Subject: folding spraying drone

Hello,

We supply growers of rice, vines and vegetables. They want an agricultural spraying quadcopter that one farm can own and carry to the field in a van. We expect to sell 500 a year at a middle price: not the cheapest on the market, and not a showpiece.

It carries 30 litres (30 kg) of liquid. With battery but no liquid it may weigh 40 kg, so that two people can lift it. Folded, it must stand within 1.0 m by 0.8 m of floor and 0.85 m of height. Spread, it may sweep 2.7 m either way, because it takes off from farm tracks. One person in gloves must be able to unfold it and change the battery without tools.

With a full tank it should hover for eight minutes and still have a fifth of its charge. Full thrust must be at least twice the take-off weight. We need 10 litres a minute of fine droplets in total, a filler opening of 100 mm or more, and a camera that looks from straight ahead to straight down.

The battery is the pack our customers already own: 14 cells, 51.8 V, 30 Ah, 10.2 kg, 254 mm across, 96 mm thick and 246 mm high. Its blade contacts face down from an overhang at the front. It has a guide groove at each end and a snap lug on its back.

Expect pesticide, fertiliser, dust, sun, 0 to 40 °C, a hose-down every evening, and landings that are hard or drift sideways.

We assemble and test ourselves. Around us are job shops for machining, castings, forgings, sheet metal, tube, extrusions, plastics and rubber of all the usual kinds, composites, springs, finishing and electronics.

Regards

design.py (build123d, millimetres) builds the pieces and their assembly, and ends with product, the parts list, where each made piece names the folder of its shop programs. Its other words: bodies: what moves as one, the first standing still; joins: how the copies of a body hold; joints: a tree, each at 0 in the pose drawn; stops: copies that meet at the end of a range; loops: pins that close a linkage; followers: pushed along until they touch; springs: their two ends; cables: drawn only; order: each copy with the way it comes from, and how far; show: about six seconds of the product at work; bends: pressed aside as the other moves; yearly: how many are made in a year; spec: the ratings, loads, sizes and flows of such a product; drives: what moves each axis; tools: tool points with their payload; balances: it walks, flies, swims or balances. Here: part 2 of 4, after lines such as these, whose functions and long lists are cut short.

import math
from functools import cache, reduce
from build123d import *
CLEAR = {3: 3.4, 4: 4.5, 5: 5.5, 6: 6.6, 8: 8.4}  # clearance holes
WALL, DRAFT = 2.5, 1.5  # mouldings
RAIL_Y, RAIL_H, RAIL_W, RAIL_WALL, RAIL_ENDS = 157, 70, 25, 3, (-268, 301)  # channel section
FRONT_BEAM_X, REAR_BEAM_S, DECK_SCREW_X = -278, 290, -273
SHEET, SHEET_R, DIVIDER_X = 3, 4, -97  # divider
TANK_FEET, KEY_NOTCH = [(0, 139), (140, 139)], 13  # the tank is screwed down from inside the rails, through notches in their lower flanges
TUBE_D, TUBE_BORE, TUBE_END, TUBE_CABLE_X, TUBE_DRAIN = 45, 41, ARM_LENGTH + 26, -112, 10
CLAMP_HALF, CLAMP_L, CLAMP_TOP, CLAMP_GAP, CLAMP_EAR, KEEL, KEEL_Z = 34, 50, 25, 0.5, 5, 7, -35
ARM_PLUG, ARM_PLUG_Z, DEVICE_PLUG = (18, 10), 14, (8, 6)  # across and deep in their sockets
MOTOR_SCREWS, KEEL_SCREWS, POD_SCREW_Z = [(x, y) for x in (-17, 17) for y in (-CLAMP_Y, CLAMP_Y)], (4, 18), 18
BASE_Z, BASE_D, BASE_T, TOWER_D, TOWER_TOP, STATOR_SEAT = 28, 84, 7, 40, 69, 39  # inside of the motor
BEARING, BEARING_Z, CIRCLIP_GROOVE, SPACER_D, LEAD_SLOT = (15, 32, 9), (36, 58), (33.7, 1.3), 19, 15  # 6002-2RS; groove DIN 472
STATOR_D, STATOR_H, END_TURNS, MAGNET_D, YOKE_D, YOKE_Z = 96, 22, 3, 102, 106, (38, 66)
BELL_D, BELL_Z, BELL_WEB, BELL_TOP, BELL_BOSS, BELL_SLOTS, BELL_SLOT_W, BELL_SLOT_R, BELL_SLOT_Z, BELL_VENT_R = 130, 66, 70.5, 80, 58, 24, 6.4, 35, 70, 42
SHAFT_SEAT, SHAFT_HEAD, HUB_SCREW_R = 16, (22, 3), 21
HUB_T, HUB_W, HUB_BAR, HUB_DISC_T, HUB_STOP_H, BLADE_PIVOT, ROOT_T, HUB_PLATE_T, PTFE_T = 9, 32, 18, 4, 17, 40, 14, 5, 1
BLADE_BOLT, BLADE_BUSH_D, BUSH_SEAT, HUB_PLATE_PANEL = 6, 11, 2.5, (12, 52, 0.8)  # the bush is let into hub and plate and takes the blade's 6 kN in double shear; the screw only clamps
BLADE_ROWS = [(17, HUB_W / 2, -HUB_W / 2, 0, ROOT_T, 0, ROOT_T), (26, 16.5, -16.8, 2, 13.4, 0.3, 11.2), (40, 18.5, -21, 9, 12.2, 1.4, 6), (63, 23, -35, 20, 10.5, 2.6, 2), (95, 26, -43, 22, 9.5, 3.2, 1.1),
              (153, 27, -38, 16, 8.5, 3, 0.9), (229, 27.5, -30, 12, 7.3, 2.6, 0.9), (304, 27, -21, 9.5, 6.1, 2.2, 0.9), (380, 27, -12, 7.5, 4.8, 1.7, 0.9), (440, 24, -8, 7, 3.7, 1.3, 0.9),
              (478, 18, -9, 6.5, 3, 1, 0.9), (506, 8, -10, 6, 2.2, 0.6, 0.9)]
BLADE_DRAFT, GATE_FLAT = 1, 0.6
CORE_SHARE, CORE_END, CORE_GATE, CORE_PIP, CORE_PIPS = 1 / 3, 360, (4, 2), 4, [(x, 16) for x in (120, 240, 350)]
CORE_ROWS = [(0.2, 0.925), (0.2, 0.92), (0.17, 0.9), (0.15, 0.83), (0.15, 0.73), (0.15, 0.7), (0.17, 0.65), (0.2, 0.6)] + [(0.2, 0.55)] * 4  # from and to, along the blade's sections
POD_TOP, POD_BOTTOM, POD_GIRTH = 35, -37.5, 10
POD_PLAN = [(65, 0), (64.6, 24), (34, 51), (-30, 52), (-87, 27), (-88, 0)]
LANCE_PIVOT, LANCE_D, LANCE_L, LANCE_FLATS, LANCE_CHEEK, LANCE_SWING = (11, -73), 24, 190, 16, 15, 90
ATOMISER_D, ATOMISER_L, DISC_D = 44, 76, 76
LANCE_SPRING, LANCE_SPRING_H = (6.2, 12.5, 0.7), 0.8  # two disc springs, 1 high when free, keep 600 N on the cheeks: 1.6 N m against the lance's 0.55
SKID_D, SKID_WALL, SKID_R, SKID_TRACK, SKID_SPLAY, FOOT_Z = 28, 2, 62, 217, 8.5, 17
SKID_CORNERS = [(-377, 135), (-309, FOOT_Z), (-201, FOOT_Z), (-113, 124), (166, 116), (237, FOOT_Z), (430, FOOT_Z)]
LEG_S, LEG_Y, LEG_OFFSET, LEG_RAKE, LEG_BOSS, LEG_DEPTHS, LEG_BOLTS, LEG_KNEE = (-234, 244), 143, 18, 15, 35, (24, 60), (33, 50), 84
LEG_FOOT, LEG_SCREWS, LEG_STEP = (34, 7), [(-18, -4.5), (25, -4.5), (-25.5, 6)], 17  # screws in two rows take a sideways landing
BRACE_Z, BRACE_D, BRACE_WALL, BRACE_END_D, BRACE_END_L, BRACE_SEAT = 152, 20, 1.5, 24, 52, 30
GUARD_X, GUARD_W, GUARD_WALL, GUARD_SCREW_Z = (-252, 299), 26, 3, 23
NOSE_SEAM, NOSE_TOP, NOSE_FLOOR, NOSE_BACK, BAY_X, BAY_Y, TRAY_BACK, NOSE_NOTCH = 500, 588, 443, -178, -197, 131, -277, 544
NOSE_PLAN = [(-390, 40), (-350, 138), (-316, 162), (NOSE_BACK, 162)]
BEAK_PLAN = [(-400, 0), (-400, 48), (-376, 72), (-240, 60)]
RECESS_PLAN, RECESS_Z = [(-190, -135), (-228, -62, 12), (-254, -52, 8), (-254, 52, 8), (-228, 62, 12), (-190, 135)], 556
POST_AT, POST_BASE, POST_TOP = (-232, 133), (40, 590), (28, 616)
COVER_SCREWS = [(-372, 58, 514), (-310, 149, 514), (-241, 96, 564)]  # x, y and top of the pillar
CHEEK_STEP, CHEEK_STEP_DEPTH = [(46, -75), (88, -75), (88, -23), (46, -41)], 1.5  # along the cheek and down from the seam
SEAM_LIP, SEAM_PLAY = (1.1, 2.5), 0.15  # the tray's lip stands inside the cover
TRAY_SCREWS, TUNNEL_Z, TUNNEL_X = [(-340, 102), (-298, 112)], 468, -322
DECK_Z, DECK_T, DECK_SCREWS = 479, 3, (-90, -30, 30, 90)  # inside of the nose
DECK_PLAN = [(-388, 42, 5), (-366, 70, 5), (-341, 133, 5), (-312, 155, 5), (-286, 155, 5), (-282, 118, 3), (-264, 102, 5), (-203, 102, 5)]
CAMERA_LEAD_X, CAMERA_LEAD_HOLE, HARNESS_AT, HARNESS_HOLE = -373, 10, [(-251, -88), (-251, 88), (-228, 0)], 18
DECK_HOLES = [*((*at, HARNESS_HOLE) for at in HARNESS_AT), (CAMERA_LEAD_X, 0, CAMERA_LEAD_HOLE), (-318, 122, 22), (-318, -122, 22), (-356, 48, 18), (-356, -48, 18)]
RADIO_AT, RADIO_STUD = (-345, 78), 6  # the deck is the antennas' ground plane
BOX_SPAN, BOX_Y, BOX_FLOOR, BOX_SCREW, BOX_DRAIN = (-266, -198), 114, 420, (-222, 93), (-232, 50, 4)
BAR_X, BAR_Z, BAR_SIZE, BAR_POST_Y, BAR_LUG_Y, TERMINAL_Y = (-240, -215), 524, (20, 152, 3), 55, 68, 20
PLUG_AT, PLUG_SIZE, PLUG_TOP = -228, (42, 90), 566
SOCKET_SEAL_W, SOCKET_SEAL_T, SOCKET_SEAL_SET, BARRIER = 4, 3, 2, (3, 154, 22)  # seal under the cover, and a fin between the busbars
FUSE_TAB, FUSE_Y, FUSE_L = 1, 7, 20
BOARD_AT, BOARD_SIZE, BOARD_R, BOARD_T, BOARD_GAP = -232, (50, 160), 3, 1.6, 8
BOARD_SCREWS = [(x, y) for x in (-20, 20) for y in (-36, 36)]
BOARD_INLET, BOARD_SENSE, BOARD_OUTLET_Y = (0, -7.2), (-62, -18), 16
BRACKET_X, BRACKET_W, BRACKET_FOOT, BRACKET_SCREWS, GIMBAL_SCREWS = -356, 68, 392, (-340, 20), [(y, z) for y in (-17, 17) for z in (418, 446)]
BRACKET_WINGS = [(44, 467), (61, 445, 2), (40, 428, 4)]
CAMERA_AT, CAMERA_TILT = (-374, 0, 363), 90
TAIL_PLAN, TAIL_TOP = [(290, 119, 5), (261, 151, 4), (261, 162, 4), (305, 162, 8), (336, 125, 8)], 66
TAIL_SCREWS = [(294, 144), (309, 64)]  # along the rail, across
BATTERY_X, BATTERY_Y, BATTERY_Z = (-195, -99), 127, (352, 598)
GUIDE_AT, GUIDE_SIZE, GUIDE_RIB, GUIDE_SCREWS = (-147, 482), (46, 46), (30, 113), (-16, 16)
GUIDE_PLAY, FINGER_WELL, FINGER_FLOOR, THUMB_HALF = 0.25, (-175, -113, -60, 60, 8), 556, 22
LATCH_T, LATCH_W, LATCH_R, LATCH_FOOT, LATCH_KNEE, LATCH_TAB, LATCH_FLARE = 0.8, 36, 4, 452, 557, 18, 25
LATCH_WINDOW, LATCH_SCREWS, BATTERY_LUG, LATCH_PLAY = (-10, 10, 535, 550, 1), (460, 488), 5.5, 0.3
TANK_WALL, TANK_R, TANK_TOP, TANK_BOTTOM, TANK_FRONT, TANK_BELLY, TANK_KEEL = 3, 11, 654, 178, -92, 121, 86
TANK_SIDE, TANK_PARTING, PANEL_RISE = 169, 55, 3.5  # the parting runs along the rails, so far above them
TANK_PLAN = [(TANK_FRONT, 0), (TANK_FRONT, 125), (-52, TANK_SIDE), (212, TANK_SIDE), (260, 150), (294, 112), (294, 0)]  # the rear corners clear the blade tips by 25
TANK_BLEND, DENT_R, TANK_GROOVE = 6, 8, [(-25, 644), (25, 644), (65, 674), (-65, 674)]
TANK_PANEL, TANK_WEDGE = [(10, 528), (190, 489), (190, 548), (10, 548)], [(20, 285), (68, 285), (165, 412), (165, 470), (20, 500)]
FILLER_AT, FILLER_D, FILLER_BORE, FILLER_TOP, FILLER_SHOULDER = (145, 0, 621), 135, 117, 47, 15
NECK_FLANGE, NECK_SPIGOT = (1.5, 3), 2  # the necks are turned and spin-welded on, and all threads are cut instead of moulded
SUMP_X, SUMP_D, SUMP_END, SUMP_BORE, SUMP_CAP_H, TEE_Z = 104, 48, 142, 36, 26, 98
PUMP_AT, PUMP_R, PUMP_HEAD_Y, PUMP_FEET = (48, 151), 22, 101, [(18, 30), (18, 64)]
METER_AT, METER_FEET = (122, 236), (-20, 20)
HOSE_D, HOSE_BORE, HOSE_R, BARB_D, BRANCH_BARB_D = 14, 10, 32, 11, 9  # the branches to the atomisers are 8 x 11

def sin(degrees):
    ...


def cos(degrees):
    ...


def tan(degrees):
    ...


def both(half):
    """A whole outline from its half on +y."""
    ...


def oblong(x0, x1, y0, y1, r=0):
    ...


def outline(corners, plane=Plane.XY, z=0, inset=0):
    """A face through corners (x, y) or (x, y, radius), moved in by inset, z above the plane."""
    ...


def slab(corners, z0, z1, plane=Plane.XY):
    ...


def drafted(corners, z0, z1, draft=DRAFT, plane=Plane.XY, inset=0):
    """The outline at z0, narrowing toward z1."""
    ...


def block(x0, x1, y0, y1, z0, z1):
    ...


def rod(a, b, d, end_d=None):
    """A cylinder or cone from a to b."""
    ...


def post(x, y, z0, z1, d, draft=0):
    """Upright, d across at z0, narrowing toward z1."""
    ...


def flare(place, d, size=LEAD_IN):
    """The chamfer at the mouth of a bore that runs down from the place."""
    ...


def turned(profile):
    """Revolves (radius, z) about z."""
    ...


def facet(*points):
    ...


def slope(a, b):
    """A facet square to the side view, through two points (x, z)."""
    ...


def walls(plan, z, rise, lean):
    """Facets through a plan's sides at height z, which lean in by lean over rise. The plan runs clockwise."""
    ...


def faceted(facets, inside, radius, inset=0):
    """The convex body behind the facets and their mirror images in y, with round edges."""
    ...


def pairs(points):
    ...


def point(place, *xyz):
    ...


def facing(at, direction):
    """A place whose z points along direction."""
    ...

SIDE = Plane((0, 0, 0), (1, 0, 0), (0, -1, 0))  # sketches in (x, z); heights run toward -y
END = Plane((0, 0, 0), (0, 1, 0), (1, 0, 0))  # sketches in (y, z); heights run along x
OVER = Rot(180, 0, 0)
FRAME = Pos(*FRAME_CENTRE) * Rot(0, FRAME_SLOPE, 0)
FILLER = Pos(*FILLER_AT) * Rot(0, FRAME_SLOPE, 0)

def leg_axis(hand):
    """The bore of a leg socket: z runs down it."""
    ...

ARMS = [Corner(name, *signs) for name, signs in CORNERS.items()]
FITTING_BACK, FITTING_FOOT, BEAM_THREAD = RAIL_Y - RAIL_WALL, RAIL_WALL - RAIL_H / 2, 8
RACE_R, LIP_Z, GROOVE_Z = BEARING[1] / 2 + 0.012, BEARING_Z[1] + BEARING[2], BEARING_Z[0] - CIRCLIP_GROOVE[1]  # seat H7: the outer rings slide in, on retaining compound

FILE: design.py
BASE_OUTSIDE = [(TOWER_D / 2 - 0.8, TOWER_TOP), (TOWER_D / 2, TOWER_TOP - 0.8), (TOWER_D / 2, STATOR_SEAT), (23, STATOR_SEAT), (23, BASE_Z + BASE_T), (BASE_D / 2 - 0.5, BASE_Z + BASE_T), (BASE_D / 2, BASE_Z + BASE_T - 0.5), (BASE_D / 2, BASE_Z)]
BASE_BORE = [(RACE_R + 0.5, BASE_Z), (RACE_R, BASE_Z + 0.5), (RACE_R, LIP_Z), (RACE_R - 2, LIP_Z), (RACE_R - 2, TOWER_TOP)]
BEARING_SPACER_L, BELL_SPACER_L, LEAD_PLAN = BEARING_Z[1] - BEARING_Z[0] - BEARING[2], BELL_WEB - LIP_Z, oblong(-54, -29, -LEAD_SLOT / 2, LEAD_SLOT / 2, 4.2)
BASE_VENTS = [(33 * cos(a), 33 * sin(a)) for a in (0, 30, 90, 150, 210, 270, 330)]


def make_motor_base():
    """The lip at the top of the tower takes the lift; the phase leads enter by the slot."""
    with BuildPart() as base:
        revolve(outline(BASE_OUTSIDE + BASE_BORE, Plane.XZ), Axis.Z)
        add([post(0, 0, GROOVE_Z, BEARING_Z[0], CIRCLIP_GROOVE[0]), slab(LEAD_PLAN, BASE_Z, STATOR_SEAT)], mode=Mode.SUBTRACT)
        add([post(x, y, BASE_Z, STATOR_SEAT, 5) for x, y in MOTOR_SCREWS] + [post(x, y, BASE_Z, STATOR_SEAT, 10) for x, y in BASE_VENTS], mode=Mode.SUBTRACT)
    return base.part


def make_bearing_spacer():
    return make_ring(BEARING[0] + 0.2, SPACER_D, BEARING_SPACER_L)


def make_bell_spacer():
    return make_ring(BEARING[0] + 0.2, SPACER_D, BELL_SPACER_L)


def make_stator():
    """36 slots, wound and dipped."""
    top = STATOR_H / 2 + END_TURNS
    with BuildPart() as stator:
        add(turned(oblong(TOWER_D / 2 + 0.05, STATOR_D / 2, STATOR_SEAT, STATOR_SEAT + STATOR_H)))
        add(Pos(0, 0, STATOR_SEAT + STATOR_H / 2) * turned(both([(33, top - 2), (35, top), (43, top), (45, top - 2)])))
        with PolarLocations(STATOR_D / 2, 36):
            add(block(-2, 1, -0.8, 0.8, STATOR_SEAT, STATOR_SEAT + STATOR_H), mode=Mode.SUBTRACT)
    return stator.part


def make_magnet_ring():
    with BuildPart() as ring:
        add(turned(oblong(STATOR_D / 2 + 0.5, MAGNET_D / 2 - 0.03, STATOR_SEAT, STATOR_SEAT + STATOR_H)))
    return ring.part


YOKE_PROFILE = [(MAGNET_D / 2, YOKE_Z[0]), (YOKE_D / 2, YOKE_Z[0]), (YOKE_D / 2, YOKE_Z[1] - 0.3), (YOKE_D / 2 - 0.3, YOKE_Z[1]), (MAGNET_D / 2 + 0.4, YOKE_Z[1]), (MAGNET_D / 2, YOKE_Z[1] - 0.4)]


def make_yoke():
    with BuildPart() as yoke:
        revolve(outline(YOKE_PROFILE, Plane.XZ), Axis.Z)
    return yoke.part


SPIGOT_R, SPIGOT_Z = MAGNET_D / 2 - 0.02, BELL_Z - 4.5  # the yoke is bonded on with retaining compound
BELL_INSIDE = [(48, SPIGOT_Z), (47, BELL_Z), (34, BELL_Z), (26, BELL_WEB), (SHAFT_SEAT / 2, BELL_WEB)]
BELL_RIM = [(SPIGOT_R - 0.5, SPIGOT_Z), (SPIGOT_R, SPIGOT_Z + 0.5), (SPIGOT_R, BELL_Z), (BELL_D / 2 - 0.5, BELL_Z), (BELL_D / 2, BELL_Z + 0.5), (BELL_D / 2, BELL_WEB)]
BELL_CROWN = [(BELL_BOSS / 2, BELL_TOP), (BELL_BOSS / 2 + 1, BELL_TOP - 2), (BELL_D / 2, BELL_WEB)]
BELL_BORE = [(SHAFT_SEAT / 2 + 0.8, BELL_TOP), (SHAFT_SEAT / 2, BELL_TOP - 0.8)]
BELL_PROFILE = BELL_INSIDE[::-1] + BELL_RIM + BELL_CROWN[1::-1] + BELL_BORE
HUB_SCREWS = [(HUB_SCREW_R * cos(a), HUB_SCREW_R * sin(a)) for a in (-25, 25, 155, 205)]


def make_bell():
    """The slots leave ribs that fan the vents."""
    with BuildPart() as bell:
        revolve(outline(BELL_PROFILE, Plane.XZ), Axis.Z)
        with PolarLocations(0, BELL_SLOTS):
            add(slab(oblong(BELL_SLOT_R - BELL_SLOT_W / 2, BELL_D, -BELL_SLOT_W / 2, BELL_SLOT_W / 2, BELL_SLOT_W / 2), BELL_SLOT_Z, BELL_TOP), mode=Mode.SUBTRACT)
        with PolarLocations(BELL_VENT_R, BELL_SLOTS // 2):
            add(post(0, 0, BELL_Z - 1, BELL_TOP, 5), mode=Mode.SUBTRACT)
        add([post(x, y, BELL_Z, BELL_TOP, 5) for x, y in HUB_SCREWS], mode=Mode.SUBTRACT)
    return bell.part


SHAFT_END, SHAFT_TOP, SHAFT_THREAD, JOURNAL_R = BEARING_Z[0] + 0.3, BELL_TOP + SHAFT_HEAD[1], 13, BEARING[0] / 2 + 0.004  # journal k5
SHAFT_PROFILE = [(0, SHAFT_END), (7, SHAFT_END), (JOURNAL_R, SHAFT_END + 0.5), (JOURNAL_R, BELL_WEB), (SHAFT_SEAT / 2 + 0.015, BELL_WEB + 1), (SHAFT_SEAT / 2 + 0.015, BELL_TOP - 0.65), (SHAFT_SEAT / 2 + 0.65, BELL_TOP),
                 (SHAFT_HEAD[0] / 2 - 0.02, BELL_TOP), (SHAFT_HEAD[0] / 2 - 0.02, SHAFT_TOP - 0.5), (SHAFT_HEAD[0] / 2 - 0.5, SHAFT_TOP), (0, SHAFT_TOP)]


def make_shaft():
    """Its head takes the lift from the bell and centres the hub."""
    with BuildPart() as shaft:
        revolve(outline(SHAFT_PROFILE, Plane.XZ), Axis.Z)
        add([post(0, 0, SHAFT_END, SHAFT_END + SHAFT_THREAD, 6), post(0, 0, SHAFT_END, SHAFT_END + SHAFT_THREAD + 4, 5)], mode=Mode.SUBTRACT)
    return shaft.part


def make_hub():
    with BuildPart() as hub:
        with BuildSketch() as plan:
            Circle(BELL_BOSS / 2)
            SlotCenterToCenter(2 * BLADE_PIVOT, HUB_W, rotation=90)
            fillet([c for c in plan.vertices() if abs(math.hypot(c.X, c.Y) - BELL_BOSS / 2) < 1e-4 and abs(c.Y) > 1], 5.5)
        extrude(amount=HUB_DISC_T)
        with BuildSketch():
            with Locations((0, BLADE_PIVOT), (0, -BLADE_PIVOT)):
                Circle(HUB_W / 2)
            Rectangle(HUB_BAR, 2 * BLADE_PIVOT)
            fillet(vertices().filter_by_position(Axis.Y, -BLADE_PIVOT + 1, BLADE_PIVOT - 1), 5.5)
        extrude(amount=HUB_T)
        add(slab(oblong(-HUB_BAR / 2, HUB_BAR / 2, HUB_W / 2 - BLADE_PIVOT + 0.1, BLADE_PIVOT - HUB_W / 2 - 0.1, 1), 0, HUB_STOP_H))  # stops the blades, side by side
        add([post(0, 0, 0, SHAFT_HEAD[1] + 0.5, SHAFT_HEAD[0])] + [post(x, y, 0, HUB_T, CLEAR[5]) for x, y in HUB_SCREWS] + [post(0, s * BLADE_PIVOT, 0, HUB_T, BLADE_BOLT) for s in (1, -1)], mode=Mode.SUBTRACT)
        add([post(0, s * BLADE_PIVOT, HUB_T, HUB_T - BUSH_SEAT, BLADE_BUSH_D) for s in (1, -1)] + [flare(OVER, SHAFT_HEAD[0], 0.5)], mode=Mode.SUBTRACT)
    return hub.part


HUB_PANEL = oblong(-HUB_PLATE_PANEL[0] / 2, HUB_PLATE_PANEL[0] / 2, -HUB_PLATE_PANEL[1] / 2, HUB_PLATE_PANEL[1] / 2, 4.5)


def make_hub_plate():
    with BuildPart() as plate:
        with BuildSketch():
            with Locations((0, BLADE_PIVOT), (0, -BLADE_PIVOT)):
                Circle(HUB_W / 2)
            Rectangle(HUB_W - 10, 2 * BLADE_PIVOT)
            fillet(vertices().filter_by_position(Axis.Y, -BLADE_PIVOT + 1, BLADE_PIVOT - 1), 10)
        extrude(amount=HUB_PLATE_T)
        with Locations((0, BLADE_PIVOT), (0, -BLADE_PIVOT)):
            Hole(CLEAR[BLADE_BOLT] / 2)
        add([post(0, s * BLADE_PIVOT, 0, BUSH_SEAT, BLADE_BUSH_D) for s in (1, -1)], mode=Mode.SUBTRACT)
        add(slab(HUB_PANEL, HUB_PLATE_T, HUB_PLATE_T - HUB_PLATE_PANEL[2]), mode=Mode.SUBTRACT)
    return plate.part


BLADE_BUSH_L, BLADE_BUSH_R = ROOT_T + 2 * (PTFE_T + BUSH_SEAT) - 0.2, BLADE_BUSH_D / 2 - 0.02  # 0.2 short, so that the washers rub
BLADE_BUSH_PROFILE = [(3.1, 0), (BLADE_BUSH_R - 0.3, 0), (BLADE_BUSH_R, 0.3), (BLADE_BUSH_R, BLADE_BUSH_L - 0.3), (BLADE_BUSH_R - 0.3, BLADE_BUSH_L), (3.1, BLADE_BUSH_L)]


def make_blade_bush():
    with BuildPart() as bush:
        revolve(outline(BLADE_BUSH_PROFILE, Plane.XZ), Axis.Z)
    return bush.part


def blade_skin(row, side):
    """Control points of a section's upper (1) or lower (-1) side, or of a layer between them, from the leading to the trailing edge."""
    x, lead, trail, pitch, thick, camber, edge = row
    chord = [lead + (trail - lead) * f for f in (0, 0.1, 0.55, 1)]
    return [Vector(x, y, y * tan(pitch) + arch * camber + side * (edge + swell * (thick - edge)) / 2) for y, arch, swell in zip(chord, (0, 1, 1.6, 0), (0, 2, 0.5, 0))]


def stretch(points, start, end):
    """Control points of a part of a cubic curve."""
    between = lambda corners, t: [a + (b - a) * t for a, b in zip(corners, corners[1:])]
    return [reduce(between, [start] * (3 - k) + [end] * k, points)[0] for k in range(4)]


def blade_section(row, share=1, part=(0, 1)):
    top, bottom = (stretch(blade_skin(row, s * share), *part) for s in (1, -1))
    for k, inward in ((0, -1), (-1, 1)):
        top[k] += Vector(0, inward * (top[k].Z - bottom[k].Z) * tan(BLADE_DRAFT))
    return Wire([Edge.make_bezier(*top), Edge.make_line(top[-1], bottom[-1]), Edge.make_bezier(*bottom[::-1]), Edge.make_line(bottom[0], top[0])])


def blade_span():
    return Solid.make_loft([blade_section(row) for row in BLADE_ROWS])


def core_span():
    return Solid.make_loft([blade_section(row, CORE_SHARE, part) for row, part in zip(BLADE_ROWS, CORE_ROWS)]).split(Plane.YZ.offset(CORE_END), Keep.BOTTOM)

def blade_root(span):
    """Runs on from the span's first section, round the eye."""
    first = span.faces().sort_by(Axis.X)[0].bounding_box()
    (x, y0, z0), (_, y1, z1), r = first.min, first.max, first.size.Y / 2
    nose, flat = (drafted(plan, z0, z1, BLADE_DRAFT) for plan in ([(-r, y0, r), (2 * x, y0), (2 * x, y1), (-r, y1, r)], oblong(GATE_FLAT - r, 3 * x, 2 * y0, 2 * y1)))
    return nose & flat & block(-2 * r, x, 2 * y0, 2 * y1, 2 * z0, 2 * z1)


def core_pips():
    return [post(x, y, -ROOT_T, ROOT_T, CORE_PIP) for x, y in CORE_PIPS]


def core_stub():
    """What is left of the core's gate, with a little room."""
    (nose, _, level), (wide, deep) = blade_root(core_span()).bounding_box().min, CORE_GATE
    return block(nose - 0.2, nose + 1, -wide / 2 - 0.1, wide / 2 + 0.1, level, level + deep + 0.1)


def blade_eye():
    return post(0, 0, ROOT_T / 2, -ROOT_T / 2, BLADE_BUSH_D + 0.1, -0.6)


@cache
def make_blade_core_ccw():
    span = core_span()
    with BuildPart() as core:
        add([blade_root(span), span] + [pip & blade_span() for pip in core_pips()])
        add(blade_eye(), mode=Mode.SUBTRACT)
    return core.part


def make_blade_core_cw():
    return mirror(make_blade_core_ccw(), Plane.XZ)


@cache
def make_blade_ccw():
    span, core = blade_span(), core_span()
    with BuildPart() as blade:
        add([blade_root(span), span])
        add([blade_eye(), blade_root(core) + core + core_stub(), *core_pips()], mode=Mode.SUBTRACT)
    return blade.part


def make_blade_cw():
    return mirror(make_blade_ccw(), Plane.XZ)


@cache
def pod_body(inset):
    plan = POD_PLAN[::-1]
    facets = walls(plan, POD_GIRTH, POD_TOP - POD_GIRTH, 3.5) + walls(plan[1:-1], POD_GIRTH, POD_BOTTOM - POD_GIRTH, 19) + walls(plan[-2:], POD_GIRTH, POD_BOTTOM - POD_GIRTH, 11)
    facets += [facet((0, 0, z), (1, 0, z), (0, 50, z - math.copysign(0.9, z))) for z in (POD_TOP, POD_BOTTOM)]
    facets += [facet((-36, 0, POD_BOTTOM), (-82, 0, 6), (-34, 30, POD_BOTTOM))]
    return faceted(facets, (0, 0, 0), 4, inset)


def pod_openings():
    """Motor, tube, mount plate and keel screws: all open toward the seam."""
    plate = drafted(oblong(-100, -70, 14, BASE_Z + 4.4), 1, -16.5, 1, SIDE)
    return [post(0, 0, BASE_Z, POD_TOP + 1, BASE_D + 1.5), rod((-100, 0, 0), (-30, 0, 0), TUBE_D + 1), plate] + [post(x, 0, POD_BOTTOM - 1, KEEL_Z + 1, CLEAR[4]) for x in KEEL_SCREWS]


def pod_well():
    return [rod((0, CLAMP_HALF + WALL, POD_SCREW_Z), (0, 60, POD_SCREW_Z), 8.2, 9.2), rod((0, CLAMP_HALF, POD_SCREW_Z), (0, 60, POD_SCREW_Z), CLEAR[4])]


@cache
def make_pod_a():
    with BuildPart() as pod:
        add(pod_body(0))
        add(pod_body(WALL - 0.3), mode=Mode.SUBTRACT)
        split(bisect_by=Plane.XZ, keep=Keep.BOTTOM)
        add(rod((0, CLAMP_HALF, POD_SCREW_Z), (0, 60, POD_SCREW_Z), 12, 13) & pod_body(1))
        add(pod_openings() + pod_well(), mode=Mode.SUBTRACT)
    return pod.part


def make_pod_b():
    return mirror(make_pod_a(), Plane.XZ)


# ================================================================ spray lances
LANCE_WEB = 3


def lance_bracket_section():
    inner, foot = LANCE_FLATS / 2 + 0.05, LANCE_PIVOT[1] - LANCE_CHEEK
    half = [(inner + LANCE_WEB, POD_BOTTOM), (inner + LANCE_WEB, foot), (inner, foot), (inner, POD_BOTTOM - LANCE_WEB)]
    return half + [(-y, z) for y, z in reversed(half)]


def make_lance_bracket():
    """The cheeks' straight edges stop the lance's shoulders, stowed and lowered."""
    x, z = LANCE_PIVOT
    with BuildPart() as bracket:
        add(slab(lance_bracket_section(), x - LANCE_CHEEK, x + LANCE_CHEEK, END))
        add(slab([(x - LANCE_CHEEK, 0), (x - LANCE_CHEEK, z - LANCE_CHEEK, LANCE_CHEEK), (x + LANCE_CHEEK, z - LANCE_CHEEK), (x + LANCE_CHEEK, 0)], -20, 20, SIDE), mode=Mode.INTERSECT)
        add([rod((x, -20, z), (x, 20, z), LANCE_EYE)] + [post(at, 0, POD_BOTTOM, POD_BOTTOM - LANCE_WEB, CLEAR[4]) for at in KEEL_SCREWS], mode=Mode.SUBTRACT)
    return bracket.part


LANCE_PROFILE = [(0, -12), (8, -12), (LANCE_D / 2, -8), (LANCE_D / 2, LANCE_L - 1), (LANCE_D / 2 - 1, LANCE_L), (0, LANCE_L)]
LANCE_THREAD, LANCE_BORE, LANCE_EYE, LANCE_SHOULDER = 16, 100, 6.2, LANCE_CHEEK + 0.15


def make_lance():
    with BuildPart() as lance:
        revolve(outline(LANCE_PROFILE, Plane.XZ), Axis.Z)
        add([block(-20, 20, s * LANCE_FLATS / 2, s * 20, -20, LANCE_SHOULDER) for s in (1, -1)], mode=Mode.SUBTRACT)
        add([rod((0, -20, 0), (0, 20, 0), LANCE_EYE), post(0, 0, LANCE_L, LANCE_L - LANCE_THREAD, 16), post(0, 0, LANCE_L, LANCE_L - LANCE_BORE, 14)], mode=Mode.SUBTRACT)
    return lance.part


ATOMISER_BARB, ATOMISER_SOCKET = (-ATOMISER_D / 2 - 7, 0, 44), facing((18, 0, 0), (0, 0, -1))


def device_socket(place):
    return place * post(0, 0, 0, -DEVICE_PLUG[1] - 1, DEVICE_PLUG[0])


def make_atomiser():
    r = ATOMISER_D / 2
    with BuildPart() as body:
        add(turned([(0, -12), (8, -12), (8, 0), (14, 0), (r - 3, 8), (r - 3, 22), (r, 24), (r, ATOMISER_L - 6), (r - 5, ATOMISER_L), (3.03, ATOMISER_L), (3.03, ATOMISER_L - 16), (0, ATOMISER_L - 16)]))
        add([block(ATOMISER_BARB[0] - 5, 2 - r, -5, 5, 58, 68), rod(ATOMISER_BARB, (ATOMISER_BARB[0], 0, 58), BRANCH_BARB_D)])
        add([rod((-r - 9, -13, 66), (-r - 9, 13, 66), 17), ATOMISER_SOCKET * post(0, 0, 0, -21, 11)])  # the valve's coil, and the socket
        add(device_socket(ATOMISER_SOCKET), mode=Mode.SUBTRACT)
    return body.part


def make_lance_spring():
    bore, outside, thick = LANCE_SPRING
    with BuildPart() as spring:
        add(turned([(outside / 2, 0), (outside / 2, thick), (bore / 2, LANCE_SPRING_H), (bore / 2, LANCE_SPRING_H - thick)]))
    return spring.part


def make_atomiser_disc():
    with BuildPart() as disc:
        add(turned([(0, -16), (3, -16), (3, 0.5), (12, 0.5), (DISC_D / 2, 3), (DISC_D / 2, 7), (14, 13), (0, 13)]))
    return disc.part


# ================================================================ landing gear
def make_leg_socket_a():
    axis, half, (foot, thick), depth = leg_axis(1), LEG_BOSS / 2, LEG_FOOT, LEG_DEPTHS[1]
    flange_y = RAIL_Y - LEG_Y - 0.5
    at = lambda x, z: (point(axis, x, 0, z).X, point(axis, x, 0, z).Z)
    root = lambda x: (at(x, 0)[0] + (thick + at(x, 0)[1]) * tan(LEG_RAKE), -thick, 5.5)
    with BuildPart() as socket:
        add(slab([(-foot, 0), (foot, 0), (foot, -thick), root(-half), at(-half, depth), at(half, depth), root(half), (-foot, -thick)], RAIL_W - flange_y - 0.5, -LEG_OFFSET - half, SIDE))
        add([block(-50, 50, flange_y, 50, 0, -LEG_STEP), block(-50, 50, -50, LEG_OFFSET - half, -thick, -80)], mode=Mode.SUBTRACT)
        add(axis * (block(-30, 30, -30, 30, LEG_DEPTHS[0], depth + 1) - slab(oblong(-half, half, -half, half, 12), 0, depth + 2)), mode=Mode.SUBTRACT)
        add([axis * post(0, 0, LEG_DEPTHS[0], depth, SKID_D + 0.2)] + [axis * rod((0, -30, z), (0, 30, z), 5.2) for z in LEG_BOLTS], mode=Mode.SUBTRACT)
        add([post(x, y, 0, -thick, CLEAR[5]) for x, y in LEG_SCREWS] + [flare(axis * Pos(0, 0, depth), SKID_D + 0.2)], mode=Mode.SUBTRACT)
    return socket.part


def make_leg_socket_b():
    return mirror(make_leg_socket_a(), Plane.XZ)


def skid_corners(side):
    """The corners of a skid's centre line, from the front socket to the rear one."""
    front, rear = (c.stub for c in ARMS if c.side == side)
    low = [Vector(x, side * (SKID_TRACK - (z - FOOT_Z) * tan(SKID_SPLAY)), z) for x, z in SKID_CORNERS]
    return [point(front, 0, 0, LEG_DEPTHS[0]), point(front, 0, 0, LEG_KNEE), *low, point(rear, 0, 0, LEG_KNEE), point(rear, 0, 0, LEG_DEPTHS[0])]


def pipe(corners, radius, d, bore):
    """A tube bent round the corners."""
    edges, start = [], corners[0]
    for before, p, after in zip(corners, corners[1:], corners[2:]):
        a, b = (p - before).normalized(), (after - p).normalized()
        reach = radius * tan(a.get_angle(b) / 2)
        edges += [Edge.make_line(start, p - a * reach), Edge.make_tangent_arc(p - a * reach, a, p + b * reach)]
        start = p + b * reach
    mouth = Plane(corners[0], z_dir=corners[1] - corners[0])
    return Solid.sweep(Face(Wire.make_circle(d / 2, mouth), [Wire.make_circle(bore / 2, mouth)]), Wire([*edges, Edge.make_line(start, corners[-1])]))


def brace_node(side):
    """Where the brace meets the rear leg, and the leg's direction there."""
    a, b = skid_corners(side)[-3:-1]
    return a + (b - a) * ((BRACE_Z - a.Z) / (b.Z - a.Z)), (b - a).normalized()


def brace_end(side):
    """z runs inboard along the brace; the leg lies in the xz plane."""
    node, leg = brace_node(side)
    return Plane(node, Vector(leg.X, 0, leg.Z), (0, -side, 0)).location


def skid_holes(side):
    holes = [(point(c.stub, 0, 0, z), 5.2) for c in ARMS if c.side == side for z in LEG_BOLTS]
    return holes + [(brace_node(side)[0], CLEAR[6])]


@cache
def make_skid_right():
    with BuildPart() as skid:
        add(pipe(skid_corners(1), SKID_R, SKID_D, SKID_D - 2 * SKID_WALL))
        add([rod(at - Vector(0, 20, 0), at + Vector(0, 20, 0), d) for at, d in skid_holes(1)], mode=Mode.SUBTRACT)
    return skid.part


def make_skid_left():
    return mirror(make_skid_right(), Plane.XZ)


BRACE_HALF = abs(brace_node(1)[0].Y) - BRACE_SEAT
BRACE_RAKE = math.degrees(math.asin(abs(brace_node(1)[1].Y)))
BRACE_SCREW = BRACE_END_L - 10
BRACE_HOLE_Z = BRACE_HALF + BRACE_SEAT - BRACE_SCREW
BRACE_END_PROFILE = [(0, 8), (BRACE_END_D / 2, 8), (BRACE_END_D / 2, BRACE_END_L - 1), (BRACE_END_D / 2 - 1, BRACE_END_L), (BRACE_D / 2 + 0.5, BRACE_END_L), (BRACE_D / 2 + 0.1, BRACE_END_L - 0.4), (BRACE_D / 2 + 0.1, BRACE_SEAT), (0, BRACE_SEAT)]


def make_brace():
    with BuildPart() as brace:
        add(turned(oblong(BRACE_D / 2 - BRACE_WALL, BRACE_D / 2, -BRACE_HALF, BRACE_HALF)))
        add([rod((-20, 0, z), (20, 0, z), 4.2) for z in (-BRACE_HOLE_Z, BRACE_HOLE_Z)], mode=Mode.SUBTRACT)
    return brace.part


def make_brace_end():
    leg = Vector(cos(BRACE_RAKE), 0, sin(BRACE_RAKE)) * 40
    with BuildPart() as end:
        revolve(outline(BRACE_END_PROFILE, Plane.XZ), Axis.Z)
        add([rod(-leg, leg, SKID_D), post(0, 0, 0, BRACE_SEAT, 6), rod((-20, 0, BRACE_SCREW), (20, 0, BRACE_SCREW), 4.2)], mode=Mode.SUBTRACT)
    return end.part


GUARD_EAR = 5.5


def guard_bore():
    return post(0, 0, -50, 50, SKID_D - 0.2) + block(-1.5, 1.5, 0, GUARD_SCREW_Z + 8, -50, 50)


def make_foot_guard():
    """An open rubber collar with two ribs each side of its screw; z along the tube."""
    half, top = GUARD_W / 2, GUARD_SCREW_Z + 7
    with BuildPart() as guard:
        add([post(0, 0, -half, half, SKID_D + 2 * GUARD_WALL), slab(oblong(-GUARD_EAR, GUARD_EAR, 0, top, 2), -half, half)])
        add([slab([(-15, 4), (15, 4), (7, top - 2), (-7, top - 2)], s * (half - 6), s * (half - 3.5)) for s in (1, -1)])
        add([guard_bore(), rod((-20, GUARD_SCREW_Z, 0), (20, GUARD_SCREW_Z, 0), CLEAR[4])], mode=Mode.SUBTRACT)
    return guard.part


# ================================================================ nose and tail
@cache
def nose_body(inset):
    """The upper nose: a faceted roof, a beak with a sunk channel and a hump, two antenna posts and the battery's recess."""
    below = slope((0, NOSE_SEAM - 20), (1, NOSE_SEAM - 20))
    roof = [facet((-378, 68, 526), (-350, 138, 519), (-272, 60, 586)), facet((-350, 138, 519), (-316, 162, 527), (-262, 120, 578)),
            facet((-264, 162, 555), (NOSE_BACK, 162, 553), (-240, 98, NOSE_TOP)), slope((0, NOSE_TOP), (1, NOSE_TOP))]
    beak = [slope((-400, 513), (-388, 535)), slope((-388, 535), (-305, 580)), slope((-305, 580), (-258, NOSE_TOP + 3)), slope((-246, 500), (-248, 600)), facet((-388, 50, 535), (-305, 48, 580), (-376, 72, 518))]
    back = walls([NOSE_PLAN[-1], (NOSE_BACK, 0)], NOSE_SEAM, 100, 2.6)
    channel = [outline(oblong(x0, x1, -w, w, 5), Plane.XY, z, -inset).outer_wire() for x0, x1, w, z in ((-374, -335, 27, 546 - inset), (-400, -262, 52, 600))]
    with BuildPart() as nose:
        add(faceted(walls(NOSE_PLAN, NOSE_SEAM, 100, 2.6) + back + roof + [below, slope((-387, NOSE_SEAM), (-380, 530))], (-280, 0, 520), 5, inset))
        add(faceted(walls(BEAK_PLAN, NOSE_SEAM, 100, 2.6) + beak + [below], (-320, 0, 520), 4, inset))
        add(Solid.make_loft(channel, True), mode=Mode.SUBTRACT)
        add(drafted(oblong(-372, -306, -25, 25, 8), 538, 565 - inset, 14, inset=inset))
        for x, y in pairs([POST_AT]):
            (d0, z0), (d1, z1) = POST_BASE, POST_TOP
            add(Pos(x, y) * turned([(0, 550), (d0 / 2 + 3 - inset, 550), (d0 / 2 - inset, z0 - inset, 3.5 - inset), (d1 / 2 + 1.5 - inset, z0 - inset), (d1 / 2 - inset, z1 - inset, 4.5 - inset), (0, z1 - inset)]))
        add(drafted(oblong(BAY_X, 0, -BAY_Y + 1, BAY_Y - 1, 3), NOSE_SEAM - 30, 620, -1, inset=-inset), mode=Mode.SUBTRACT)
        add(drafted(RECESS_PLAN, RECESS_Z - inset, 620, -4, inset=-inset), mode=Mode.SUBTRACT)
    return nose.part.solid()


def nose_notches():
    """Close over the rails, and over the forks."""
    notch = lambda s, y: drafted(oblong(TRAY_BACK, -100, *sorted((s * y, s * 200))), NOSE_SEAM - 1, NOSE_NOTCH, 2)
    under_rail = FRAME * block(-400, 0, -300, 300, -200, RAIL_H / 2 + 1)
    return [solid for s in (1, -1) for solid in (notch(s, BAY_Y - 8) & under_rail, notch(s, RAIL_Y - 2.5))]


def seam_lip(play=0):
    """All that lies within the lip's outer face."""
    width, high = SEAM_LIP
    seam = section(tray_body(WALL - width - play), Plane.XY.offset(NOSE_SEAM), mode=Mode.PRIVATE).face()
    return Solid.extrude(seam, (0, 0, high + play)) & block(-500, TRAY_BACK - 10 + 2 * play, -200, 200, 400, 600)


def socket_plan(more=0):
    (length, width), r = PLUG_SIZE, 8 + more
    return oblong(PLUG_AT - length / 2 - more, PLUG_AT + length / 2 + more, -width / 2 - more, width / 2 + more, r)


def nose_wells():
    wells = [solid for x, y, z in pairs(COVER_SCREWS) for solid in (post(x, y, z + WALL, 600, 6.4, -1), post(x, y, z, z + WALL, CLEAR[3]))]
    return wells + [drafted(socket_plan(), RECESS_Z - WALL, RECESS_Z + 1, -3, inset=-0.4)]


def make_nose_cover():
    with BuildPart() as cover:
        add(nose_body(0))
        add([nose_body(WALL), block(-500, 0, -200, 200, 400, NOSE_SEAM)] + nose_notches(), mode=Mode.SUBTRACT)
        add([post(x, y, z, 600, 10, -1) & nose_body(WALL / 2) for x, y, z in pairs(COVER_SCREWS)])
        add(nose_wells() + [seam_lip(SEAM_PLAY)], mode=Mode.SUBTRACT)
    return cover.part


@cache
def tray_body(inset):
    """The lower nose, with a tunnel under the beak for the camera."""
    floor = [slope((0, NOSE_FLOOR), (1, NOSE_FLOOR)), slope((0, NOSE_SEAM + 20), (1, NOSE_SEAM + 20))]
    back = walls([(TRAY_BACK, 160), (TRAY_BACK, 0)], NOSE_SEAM, -100, 2.6)
    corner, outward = walls(NOSE_PLAN, NOSE_SEAM, -100, 4)[0]
    cheek = Plane(corner, Vector(*NOSE_PLAN[1]) - Vector(*NOSE_PLAN[0]), -outward)
    step = drafted(CHEEK_STEP, CHEEK_STEP_DEPTH + inset, -1, -30, cheek, -inset * 0.6)
    with BuildPart() as tray:
        add(faceted(walls(NOSE_PLAN, NOSE_SEAM, -100, 4) + back + floor + [slope((-387, 0), (-387, 1)), facet((0, 72, NOSE_FLOOR), (1, 72, NOSE_FLOOR), (0, 160, 458))], (-320, 0, 480), 5, inset))
        add(faceted(walls(BEAK_PLAN, NOSE_SEAM, -100, 4) + floor + [slope((-330, 0), (-330, 1))], (-360, 0, 480), 4, inset))
        add(drafted(oblong(-450, TUNNEL_X, -46, 46, 6), TUNNEL_Z + inset, NOSE_FLOOR - 5, -38, inset=-inset * 0.6), mode=Mode.SUBTRACT)
        add([step, step.mirror(Plane.XZ)], mode=Mode.SUBTRACT)
    return tray.part.solid()


def tray_notch():
    return drafted(oblong(TRAY_BACK - 8, TRAY_BACK + 8, -FITTING_BACK - 1, FITTING_BACK + 1), DECK_Z - DECK_T, NOSE_SEAM + 1, -2)


def tray_wells():
    under = DECK_Z - DECK_T
    wells = [solid for x, y in pairs(TRAY_SCREWS) for solid in (post(x, y, under - WALL, 430, 8.4, -1), post(x, y, under, under - WALL, CLEAR[3]))]
    return wells + [post(x, y, under, TUNNEL_Z, CLEAR[4], -1) for x, y in pairs([BRACKET_SCREWS])] + [post(CAMERA_LEAD_X, 0, TUNNEL_Z + WALL, TUNNEL_Z, 8, -2)]


def make_nose_tray():
    with BuildPart() as tray:
        add(tray_body(0))
        add(block(-500, 0, -200, 200, NOSE_SEAM, 600), mode=Mode.SUBTRACT)
        add(seam_lip())
        add([tray_body(WALL), tray_notch()], mode=Mode.SUBTRACT)
        add([post(x, y, DECK_Z - DECK_T, 430, 12.4, -1) & tray_body(WALL / 2) for x, y in pairs(TRAY_SCREWS)])
        add([post(x, y, DECK_Z - DECK_T, TUNNEL_Z + 1, 8.5, -1) for x, y in pairs([BRACKET_SCREWS])])
        add(tray_wells(), mode=Mode.SUBTRACT)
    return tray.part


def deck_holes():
    """(x, y, diameter); holes of 3 are tapped."""
    holes = [(x, y, 3) for x, y, _ in pairs(COVER_SCREWS)] + [(BOARD_AT + x, y, 3) for x, y in BOARD_SCREWS]
    holes += [(x, y, 3) for x, y in pairs(TRAY_SCREWS + [BRACKET_SCREWS, BOX_SCREW])] + [(DECK_SCREW_X, y, CLEAR[4]) for y in DECK_SCREWS]
    return holes + [(x, y, CLEAR[5]) for x, y in pairs([(x, BAR_POST_Y) for x in BAR_X])] + [(x, y, CLEAR[RADIO_STUD]) for x, y in pairs([RADIO_AT])] + DECK_HOLES


def make_deck():
    with BuildPart() as deck:
        extrude(outline(both(DECK_PLAN)), DECK_T, (0, 0, 1))
        add([post(x, y, 0, DECK_T, d) for x, y, d in deck_holes()], mode=Mode.SUBTRACT)
    return deck.part


def box_body(inset):
    top = NOSE_SEAM - 0.3 + bool(inset)
    return drafted(oblong(*BOX_SPAN, -BOX_Y, BOX_Y, 8), top, BOX_FLOOR + inset, inset=inset)


def box_notch():
    return drafted(oblong(BOX_SPAN[0] - 10, BOX_SPAN[0] + 12, -125, 125), DECK_Z - DECK_T, NOSE_SEAM + 1, -2)


def box_wells():
    under = DECK_Z - DECK_T
    drains = [post(x, y, BOX_FLOOR + WALL, BOX_FLOOR, d, -2) for x, y, d in pairs([BOX_DRAIN])]
    return drains + [solid for x, y in pairs([BOX_SCREW]) for solid in (post(x, y, under - WALL, BOX_FLOOR, 8.4, -1), post(x, y, under, under - WALL, CLEAR[3]))]


def make_power_box():
    with BuildPart() as box:
        add(box_body(0))
        fillet(box.faces().sort_by(Axis.Z)[0].edges(), 3)
        add([box_body(WALL), box_notch()], mode=Mode.SUBTRACT)
        add([post(x, y, DECK_Z - DECK_T, BOX_FLOOR + 1, 12.4, -1) for x, y in pairs([BOX_SCREW])])
        add(box_wells(), mode=Mode.SUBTRACT)
    return box.part


def make_busbar():
    with BuildPart() as bar:
        extrude(outline(oblong(-BAR_SIZE[0] / 2, BAR_SIZE[0] / 2, -BAR_SIZE[1] / 2, BAR_SIZE[1] / 2, 3)), BAR_SIZE[2], (0, 0, 1))
        with Locations([(0, s * y) for y in (TERMINAL_Y, BAR_POST_Y, BAR_LUG_Y) for s in (1, -1)]):
            Hole(CLEAR[5] / 2)
    return bar.part


def make_power_board():
    with BuildPart() as board:
        extrude(outline(oblong(-BOARD_SIZE[1] / 2, BOARD_SIZE[1] / 2, -BOARD_SIZE[0] / 2, BOARD_SIZE[0] / 2, BOARD_R)), BOARD_T, (0, 0, 1))
        with Locations([(y, x) for x, y in BOARD_SCREWS]):
            Hole(1.6)
        with Locations([(0, y) for y in BOARD_INLET]):
            Hole(1.4)
    return board.part


PLUG_Z = BAR_Z + BAR_SIZE[2]
TERMINALS = [(x, s * TERMINAL_Y) for x in BAR_X for s in (1, -1)]
SEAL_Z, BLADE_SLOTS = RECESS_Z - WALL - SOCKET_SEAL_SET, range(-30, 31, 6)


def make_battery_socket():
    """Its flange carries the seal; its fin parts the busbars and keeps the lugs from turning across."""
    between, (thick, length, high) = sum(BAR_X) / 2, BARRIER
    with BuildPart() as socket:
        add([slab(socket_plan(), PLUG_Z, PLUG_TOP), slab(socket_plan(SOCKET_SEAL_W), SEAL_Z - 3, SEAL_Z)])
        add(block(between - thick / 2, between + thick / 2, -length / 2, length / 2, PLUG_Z - high / 2, PLUG_Z + high / 2))
        slot = [(y, z) for z, y in both([(PLUG_TOP - 14, 1), (PLUG_TOP - 1.5, 1), (PLUG_TOP, 2)])]
        add([Pos(0, y) * slab(slot, PLUG_AT + 2, PLUG_AT + 17, END) for y in BLADE_SLOTS], mode=Mode.SUBTRACT)
        add([block(PLUG_AT - 14, PLUG_AT - 10, -24, 24, PLUG_TOP - 5, PLUG_TOP)] + [post(x, y, PLUG_Z, PLUG_Z + 12, 5) for x, y in TERMINALS], mode=Mode.SUBTRACT)
    return socket.part


def make_socket_seal():
    with BuildPart() as seal:
        extrude(outline(socket_plan(SOCKET_SEAL_W)), SOCKET_SEAL_T, (0, 0, 1))
        extrude(outline(socket_plan()), SOCKET_SEAL_T, (0, 0, 1), mode=Mode.SUBTRACT)
    return seal.part


def make_feed_fuse():
    """Hangs by its tab under a terminal screw."""
    y = FUSE_Y - TERMINAL_Y
    with BuildPart() as fuse:
        add([slab(oblong(-5, 5, y - 4, 5, 4), 0, -FUSE_TAB), post(0, y, -FUSE_TAB, -FUSE_L, 11)])
        add(post(0, 0, 0, -FUSE_TAB, 5.3), mode=Mode.SUBTRACT)
    return fuse.part


def make_battery():
    """Its weight stands on the guides, and the latch holds it down by the lug on its back; only its blades meet the socket."""
    (x0, x1), (z0, z1), y, clear = BATTERY_X, BATTERY_Z, BATTERY_Y, PLUG_TOP + 2
    with BuildPart() as battery:
        add(slab(oblong(x0, x1, -y, y, 6), z0, z1 - 12))
        add([slab([(x0, z1 - 14), (x1, z1 - 14), (x1, z1), (x0 + 26, z1), (x0 + 20, z1 - 8), (x0, z1 - 8)], s * y - s * 0.5, s * (y - 24), SIDE) for s in (1, -1)])
        add([block(FINGER_WELL[1], x1, -y + 20, y - 20, z1 - 14, z1 - 2), slab([(x0 + 2, clear), (x0 + 2, z1 - 12), (x0 + 20, z1 - 12), (x0 + 16, z1 - 4), (x0 - 12, z1 - 4), (-249, z1 - 14), (-249, clear)], -46, 46, SIDE)])
        add([block(PLUG_AT + 3, PLUG_AT + 16, at - 1, at + 1, PLUG_TOP - 11, clear) for at in BLADE_SLOTS])
        half, seat = GUIDE_RIB[0] / 2 + GUIDE_PLAY, GUIDE_AT[1] + GUIDE_SIZE[1] / 2 - 3
        groove = [(GUIDE_AT[0] + x, z) for z, x in both([(z0, half + 4), (z0 + 12, half), (seat, half)])]
        add([slab(groove, s * (GUIDE_RIB[1] - GUIDE_PLAY), s * 140, SIDE) for s in (1, -1)], mode=Mode.SUBTRACT)
        add([block(GUIDE_AT[0] - half, GUIDE_AT[0] + half, s * (y - 3), s * 140, seat, FINGER_FLOOR) for s in (1, -1)], mode=Mode.SUBTRACT)
        add([slab(oblong(*FINGER_WELL), FINGER_FLOOR, z1), slab(oblong(-THUMB_HALF, THUMB_HALF, FINGER_FLOOR + 3, z1 - 14, 5), FINGER_WELL[1], x1, END)], mode=Mode.SUBTRACT)
        add(block(x1 - 2.5, x1, -6, 6, z0, LATCH_SCREWS[1] + 8), mode=Mode.SUBTRACT)  # passes the latch's screws
        top = LATCH_WINDOW[3] - LATCH_PLAY
        add(slab([(x1, top), (x1, top - 13), (x1 + BATTERY_LUG, top - 3.5), (x1 + BATTERY_LUG, top)], LATCH_WINDOW[0] + 1.5, LATCH_WINDOW[1] - 1.5, SIDE))
        add(block(x1, DIVIDER_X - LATCH_T, *LATCH_WINDOW[:2], top, LATCH_KNEE - 1))  # the leaf lies on this land
        add([slab(oblong(x0 - 1, x1 + 1, -y - 1, y + 1, 7), z, z + 2) - slab(oblong(x0 + 1, x1 - 1, 1 - y, y - 1, 5), z, z + 2) for z in (z0 + 30, z1 - 42)], mode=Mode.SUBTRACT)
        add(make_battery_handle(), mode=Mode.SUBTRACT)
    return battery.part


def make_battery_handle():
    x = sum(BATTERY_X) / 2 - 4
    with BuildPart() as handle:
        add(slab(oblong(x - 8, x + 14, BATTERY_Z[1] - 10, BATTERY_Z[1] - 2, 3), 14 - BATTERY_Y, BATTERY_Y - 14, SIDE))
    return handle.part


def make_battery_latch():
    """On the divider's front face; its flared tab is lead-in and release."""
    centre, along, across = Vector(LATCH_R, LATCH_KNEE), Vector(sin(LATCH_FLARE), cos(LATCH_FLARE)), Vector(-cos(LATCH_FLARE), sin(LATCH_FLARE))
    corner = lambda r: (LATCH_R - r, LATCH_KNEE + r * tan(LATCH_FLARE / 2), r)
    tip = lambda r: tuple(centre + across * r + along * LATCH_TAB)[:2]
    with BuildPart() as latch:
        add(slab([(0, LATCH_FOOT), corner(LATCH_R), tip(LATCH_R), tip(LATCH_R + LATCH_T), corner(LATCH_R + LATCH_T), (-LATCH_T, LATCH_FOOT)], -LATCH_W / 2, LATCH_W / 2, SIDE))
        add([slab(oblong(*LATCH_WINDOW), -2, 1, END)] + [rod((-2, 0, z), (1, 0, z), CLEAR[4]) for z in LATCH_SCREWS], mode=Mode.SUBTRACT)
    return latch.part


GUIDE_DEPTH, GUIDE_FACE = RAIL_Y - RAIL_WALL - GUIDE_RIB[1], RAIL_W - RAIL_WALL


def guide_room(wall=WALL):
    return drafted(oblong(-GUIDE_RIB[0] / 2, GUIDE_RIB[0] / 2, -20, 20, 4), GUIDE_FACE - WALL, GUIDE_DEPTH - wall, inset=wall - 0.1)


def make_battery_guide():
    """z inboard from the rail's web; the rear leads pass between its bosses."""
    (w, h), rib = GUIDE_SIZE, GUIDE_RIB[0] / 2
    with BuildPart() as guide:
        add([drafted(oblong(-w / 2, w / 2, -h / 2, h / 2, 4), GUIDE_FACE - WALL, GUIDE_FACE), drafted(oblong(-rib, rib, -20, 20, 4), GUIDE_FACE, GUIDE_DEPTH)])
        add(guide_room(), mode=Mode.SUBTRACT)
        add([post(0, y, 0, GUIDE_DEPTH - 1, 7.6, -0.6) & drafted(oblong(-rib, rib, -21, 21), 0, GUIDE_DEPTH - 1, 2) for y in GUIDE_SCREWS])
        add([post(0, y, 0, GUIDE_DEPTH - WALL, 3.5, 0.5) for y in GUIDE_SCREWS], mode=Mode.SUBTRACT)
    return guide.part


BRACKET_RIB = 7


def bracket_holes():
    return [post(x, y, TUNNEL_Z - 3.5, TUNNEL_Z + 40, CLEAR[3]) for x, y in pairs([BRACKET_SCREWS])]

def make_camera_bracket():
    """A ribbed plate under a flange; moulded along x."""
    half, front = BRACKET_W / 2, BRACKET_X - BRACKET_RIB
    plan = [(-half, TUNNEL_Z), (-half + 3, BRACKET_FOOT, 5), (half - 3, BRACKET_FOOT, 5), (half, TUNNEL_Z)]
    with BuildPart() as bracket:
        add(drafted(plan, BRACKET_X + WALL, front, 1, END))
        add(drafted(BRACKET_WINGS + [(-y, z, *r) for y, z, *r in BRACKET_WINGS[::-1]], BRACKET_X + WALL, BRACKET_X, 1, END))
        add(drafted(oblong(-half, half, TUNNEL_Z - 3.5, TUNNEL_Z), BRACKET_X + WALL, BRACKET_SCREWS[0] + 7, 0.6, END))
        for z0, z1, edge in ((395, 417, 28.5), (419, 445, 29.6), (447, 465, 31)):
            add([drafted(oblong(y0, y1, z0, z1, 1), front, BRACKET_X, 1, END) for y0, y1 in ((-edge, -18), (-16, -1), (1, 16), (18, edge))], mode=Mode.SUBTRACT)
        add([rod((front, y, z), (BRACKET_X + 1, y, z), 7.2, 7.6) for y, z in GIMBAL_SCREWS])
        add([rod((front, y, z), (BRACKET_X + WALL, y, z), 3.4, 3.6) for y, z in GIMBAL_SCREWS] + bracket_holes(), mode=Mode.SUBTRACT)
    return bracket.part


def make_camera_mount():
    """Servo housing of the one-axis camera."""
    back, (x, _, z) = BRACKET_X - BRACKET_RIB, CAMERA_AT
    with BuildPart() as mount:
        add(slab([(back, 460), (-382, 460, 3), (-398, 396, 4), (back, 390, 3)], -29, 29, SIDE))
        fillet(mount.edges().filter_by(lambda e: abs(abs(e.center().Y) - 29) < 1e-6), 2)
        add([slab([(x - 3, 393), (x + 10, 393), (x + 10, z - 9, 8), (x - 6, z - 9, 7)], s * 17, s * 22, SIDE) for s in (1, -1)])
        add([rod((x, -22, z), (x, 22, z), 5.05)] + [rod((back, y, at), (back - 8, y, at), 3) for y, at in GIMBAL_SCREWS], mode=Mode.SUBTRACT)
    return mount.part


CAMERA_EYES = {"lens": [(0, 17)], "lamp": [(-34, 16), (34, 16)]}


def make_camera_head():
    """About its tilt axis: a bar with the lens in the middle and a lamp at each end."""
    with BuildPart() as head:
        add(slab(oblong(-50, 50, -18, 18, 17), -23, -13, END))
        fillet(head.faces().sort_by(Axis.X)[0].edges(), 3)
        add([slab(oblong(-16.8, 16.8, -15, 15, 4), -13, 12, END), rod((0, -22, 0), (0, 22, 0), 5)] + [rod((-13, y, 0), (8, y * 1.06, 0), 23) for y, _ in CAMERA_EYES["lamp"]])
        add([rod((-24, y, 0), (-21, y, 0), d) for eyes in CAMERA_EYES.values() for y, d in eyes], mode=Mode.SUBTRACT)
    return head.part


def make_window(d):
    with BuildPart() as window:
        add(turned([(0, 0), (d / 2, 0), (d / 2, 2), (d / 4, 3.5), (0, 4)]))
    return window.part


def make_module(length, width, height):
    """A cased avionics unit on its damping tape, with its row of sockets."""
    with BuildPart() as case:
        add(slab(oblong(-length / 2, length / 2, -width / 2, width / 2, 4), 0, height))
        chamfer(case.faces().sort_by(Axis.Z)[-1].edges(), 1)
        with Locations((length / 2, 0, height / 2)), GridLocations(1, 11, 1, int(width // 14)):
            Box(6, 8, 4.5, mode=Mode.SUBTRACT)
    return case.part


def make_antenna():
    with BuildPart() as antenna:
        add(turned([(0, 0), (9, 0), (11, -2), (11, -34), (4, -34), (4, -42), (0, -42)]))
    return antenna.part


def make_radio_antenna():
    """A stub that hangs under the deck by its stud."""
    with BuildPart() as antenna:
        add([turned([(0, -26), (4, -26, 2), (4, -3), (0, -3)]), slab(hexagon(10), -3, 0), post(0, 0, 0, DECK_T + 6, RADIO_STUD)])
    return antenna.part


def tail_body(inset):
    return drafted(both(TAIL_PLAN), RAIL_H / 2 - bool(inset), TAIL_TOP - inset, 4, inset=inset)


def tail_wells():
    return [solid for s, y in pairs(TAIL_SCREWS) for solid in (post(s, y, RAIL_H / 2 + WALL, TAIL_TOP, 6.4, -1), post(s, y, RAIL_H / 2, RAIL_H / 2 + WALL, CLEAR[3]))]


def make_tail_cover():
    with BuildPart() as cover:
        add(tail_body(0))
        fillet(cover.faces().sort_by(Axis.Z)[-1].edges(), 1.6)
        add(tail_body(WALL - 0.5), mode=Mode.SUBTRACT)
        add([post(s, y, RAIL_H / 2, TAIL_TOP - 1, 10, -1) for s, y in pairs(TAIL_SCREWS)])
        add(tail_wells(), mode=Mode.SUBTRACT)
    return cover.part


# ================================================================ tank and spray line
def tank_dents():
    """Cores of the top groove, the rear hollow, the channel behind the battery and the arch; the dents are DENT_R larger."""
    hollow = [outline(oblong(x, 330, -half, half), Plane.XY, z).outer_wire() for x, half, z in ((262, 56, 556), (232, 80, 610))]
    return [slab(TANK_GROOVE, -120, 100, END), Solid.make_loft(hollow, True), block(-120, TANK_FRONT + 4, -24, 24, 150, 574), rod((-120, 0, 172), (-10, 0, 150), 60)]


def tank_panel(plan, side):
    """The core of a raised panel, right across the tank."""
    half = side + PANEL_RISE - DENT_R
    return slab(plan, -half, half, SIDE)


@cache
def tank_body(inset):
    """Shoulders that rest on the rails, a belly between them, a keel and the filler's boss; dents stiffen the flats."""
    on_rail = lambda *p: point(FRAME, *p)
    seat = RAIL_H / 2
    shoulders = walls(TANK_PLAN, 0, 100, 0) + [
        slope((0, TANK_TOP), (1, TANK_TOP)), slope((29, TANK_TOP), (270, 574)), slope((-62, TANK_TOP), (TANK_FRONT, 610)), slope((268, 575), (294, 545)),
        facet((-55, 120, TANK_TOP), (-55, 172, 570), (265, 158, 574)), facet(on_rail(0, 0, seat), on_rail(1, 0, seat), on_rail(0, 1, seat)),
        facet(on_rail(0, 153, seat), on_rail(1, 153, seat), on_rail(0, TANK_SIDE, seat + 42))]
    lid = facet(on_rail(0, 0, seat + 40), on_rail(1, 0, seat + 40), on_rail(0, 1, seat + 40))
    belly = walls([(TANK_FRONT + 3, 0), (TANK_FRONT + 3, 106), (-74, TANK_BELLY), (205, TANK_BELLY), (235, 100), (235, 0)], 0, 100, 0)
    belly += [lid, slope((-89, 278), (-45, 248)), slope((-45, 248), (74, 228)), slope((74, 228), (215, 412))]
    keel = walls([(TANK_FRONT + 6, 0), (TANK_FRONT + 6, TANK_KEEL), (222, TANK_KEEL), (222, 0)], 0, 100, 0)
    keel += [slope((0, 440), (1, 440)), slope((-86, 222), (2, TANK_BOTTOM)), slope((0, TANK_BOTTOM), (1, TANK_BOTTOM)), slope((142, TANK_BOTTOM), (228, 412))]
    r = FILLER_D / 2 - inset
    boss = FILLER * turned([(0, -40), (r + 20, -40), (r + 7.5, FILLER_SHOULDER - inset, 6.5 - inset), (0, FILLER_SHOULDER - inset)])
    wedge, panel = (tank_panel(*sizes).offset_3d([], DENT_R - inset) for sizes in ((TANK_WEDGE, TANK_BELLY), (TANK_PANEL, TANK_SIDE)))
    groove, *dents = ((core.offset_3d([], DENT_R + inset), Mode.SUBTRACT) for core in tank_dents())
    features = [(solid, Mode.ADD) for solid in (faceted(keel, (0, 0, 400), TANK_R, inset), wedge, faceted(shoulders, (100, 0, 560), TANK_R, inset), panel)] + [groove, (boss, Mode.ADD), *dents]
    with BuildPart() as tank:
        add(faceted(belly, (0, 0, 400), TANK_R, inset))
        for feature, mode in features:
            add(feature, mode=mode)
            fillet(sorted(tank.edges(Select.NEW), key=lambda edge: tuple(edge.center())), TANK_BLEND * (2 if feature is wedge else 1) + (inset if mode == Mode.ADD else -inset))
    return tank.part.solid()


FILLER_HOLE, SUMP_HOLE = FILLER_BORE + 2 * NECK_SPIGOT, SUMP_BORE + 2 * NECK_SPIGOT
SPRAY_WAY = (Vector(METER_AT[0], 0, METER_AT[1]) - Vector(PUMP_AT[0], 0, PUMP_AT[1])).normalized()
INSERTS = [facing((x, y, TANK_BOTTOM), (0, 0, -1)) for x, y in pairs(PUMP_FEET)]
INSERTS += [facing(Vector(METER_AT[0], s * TANK_KEEL, METER_AT[1]) + Vector(SPRAY_WAY.Z, 0, -SPRAY_WAY.X) * at, (0, s, 0)) for at in METER_FEET for s in (-1, 1)]
FOOT_INSERTS = [FRAME * facing((s, y, RAIL_H / 2), (0, 0, -1)) for s, y in pairs(TANK_FEET)]
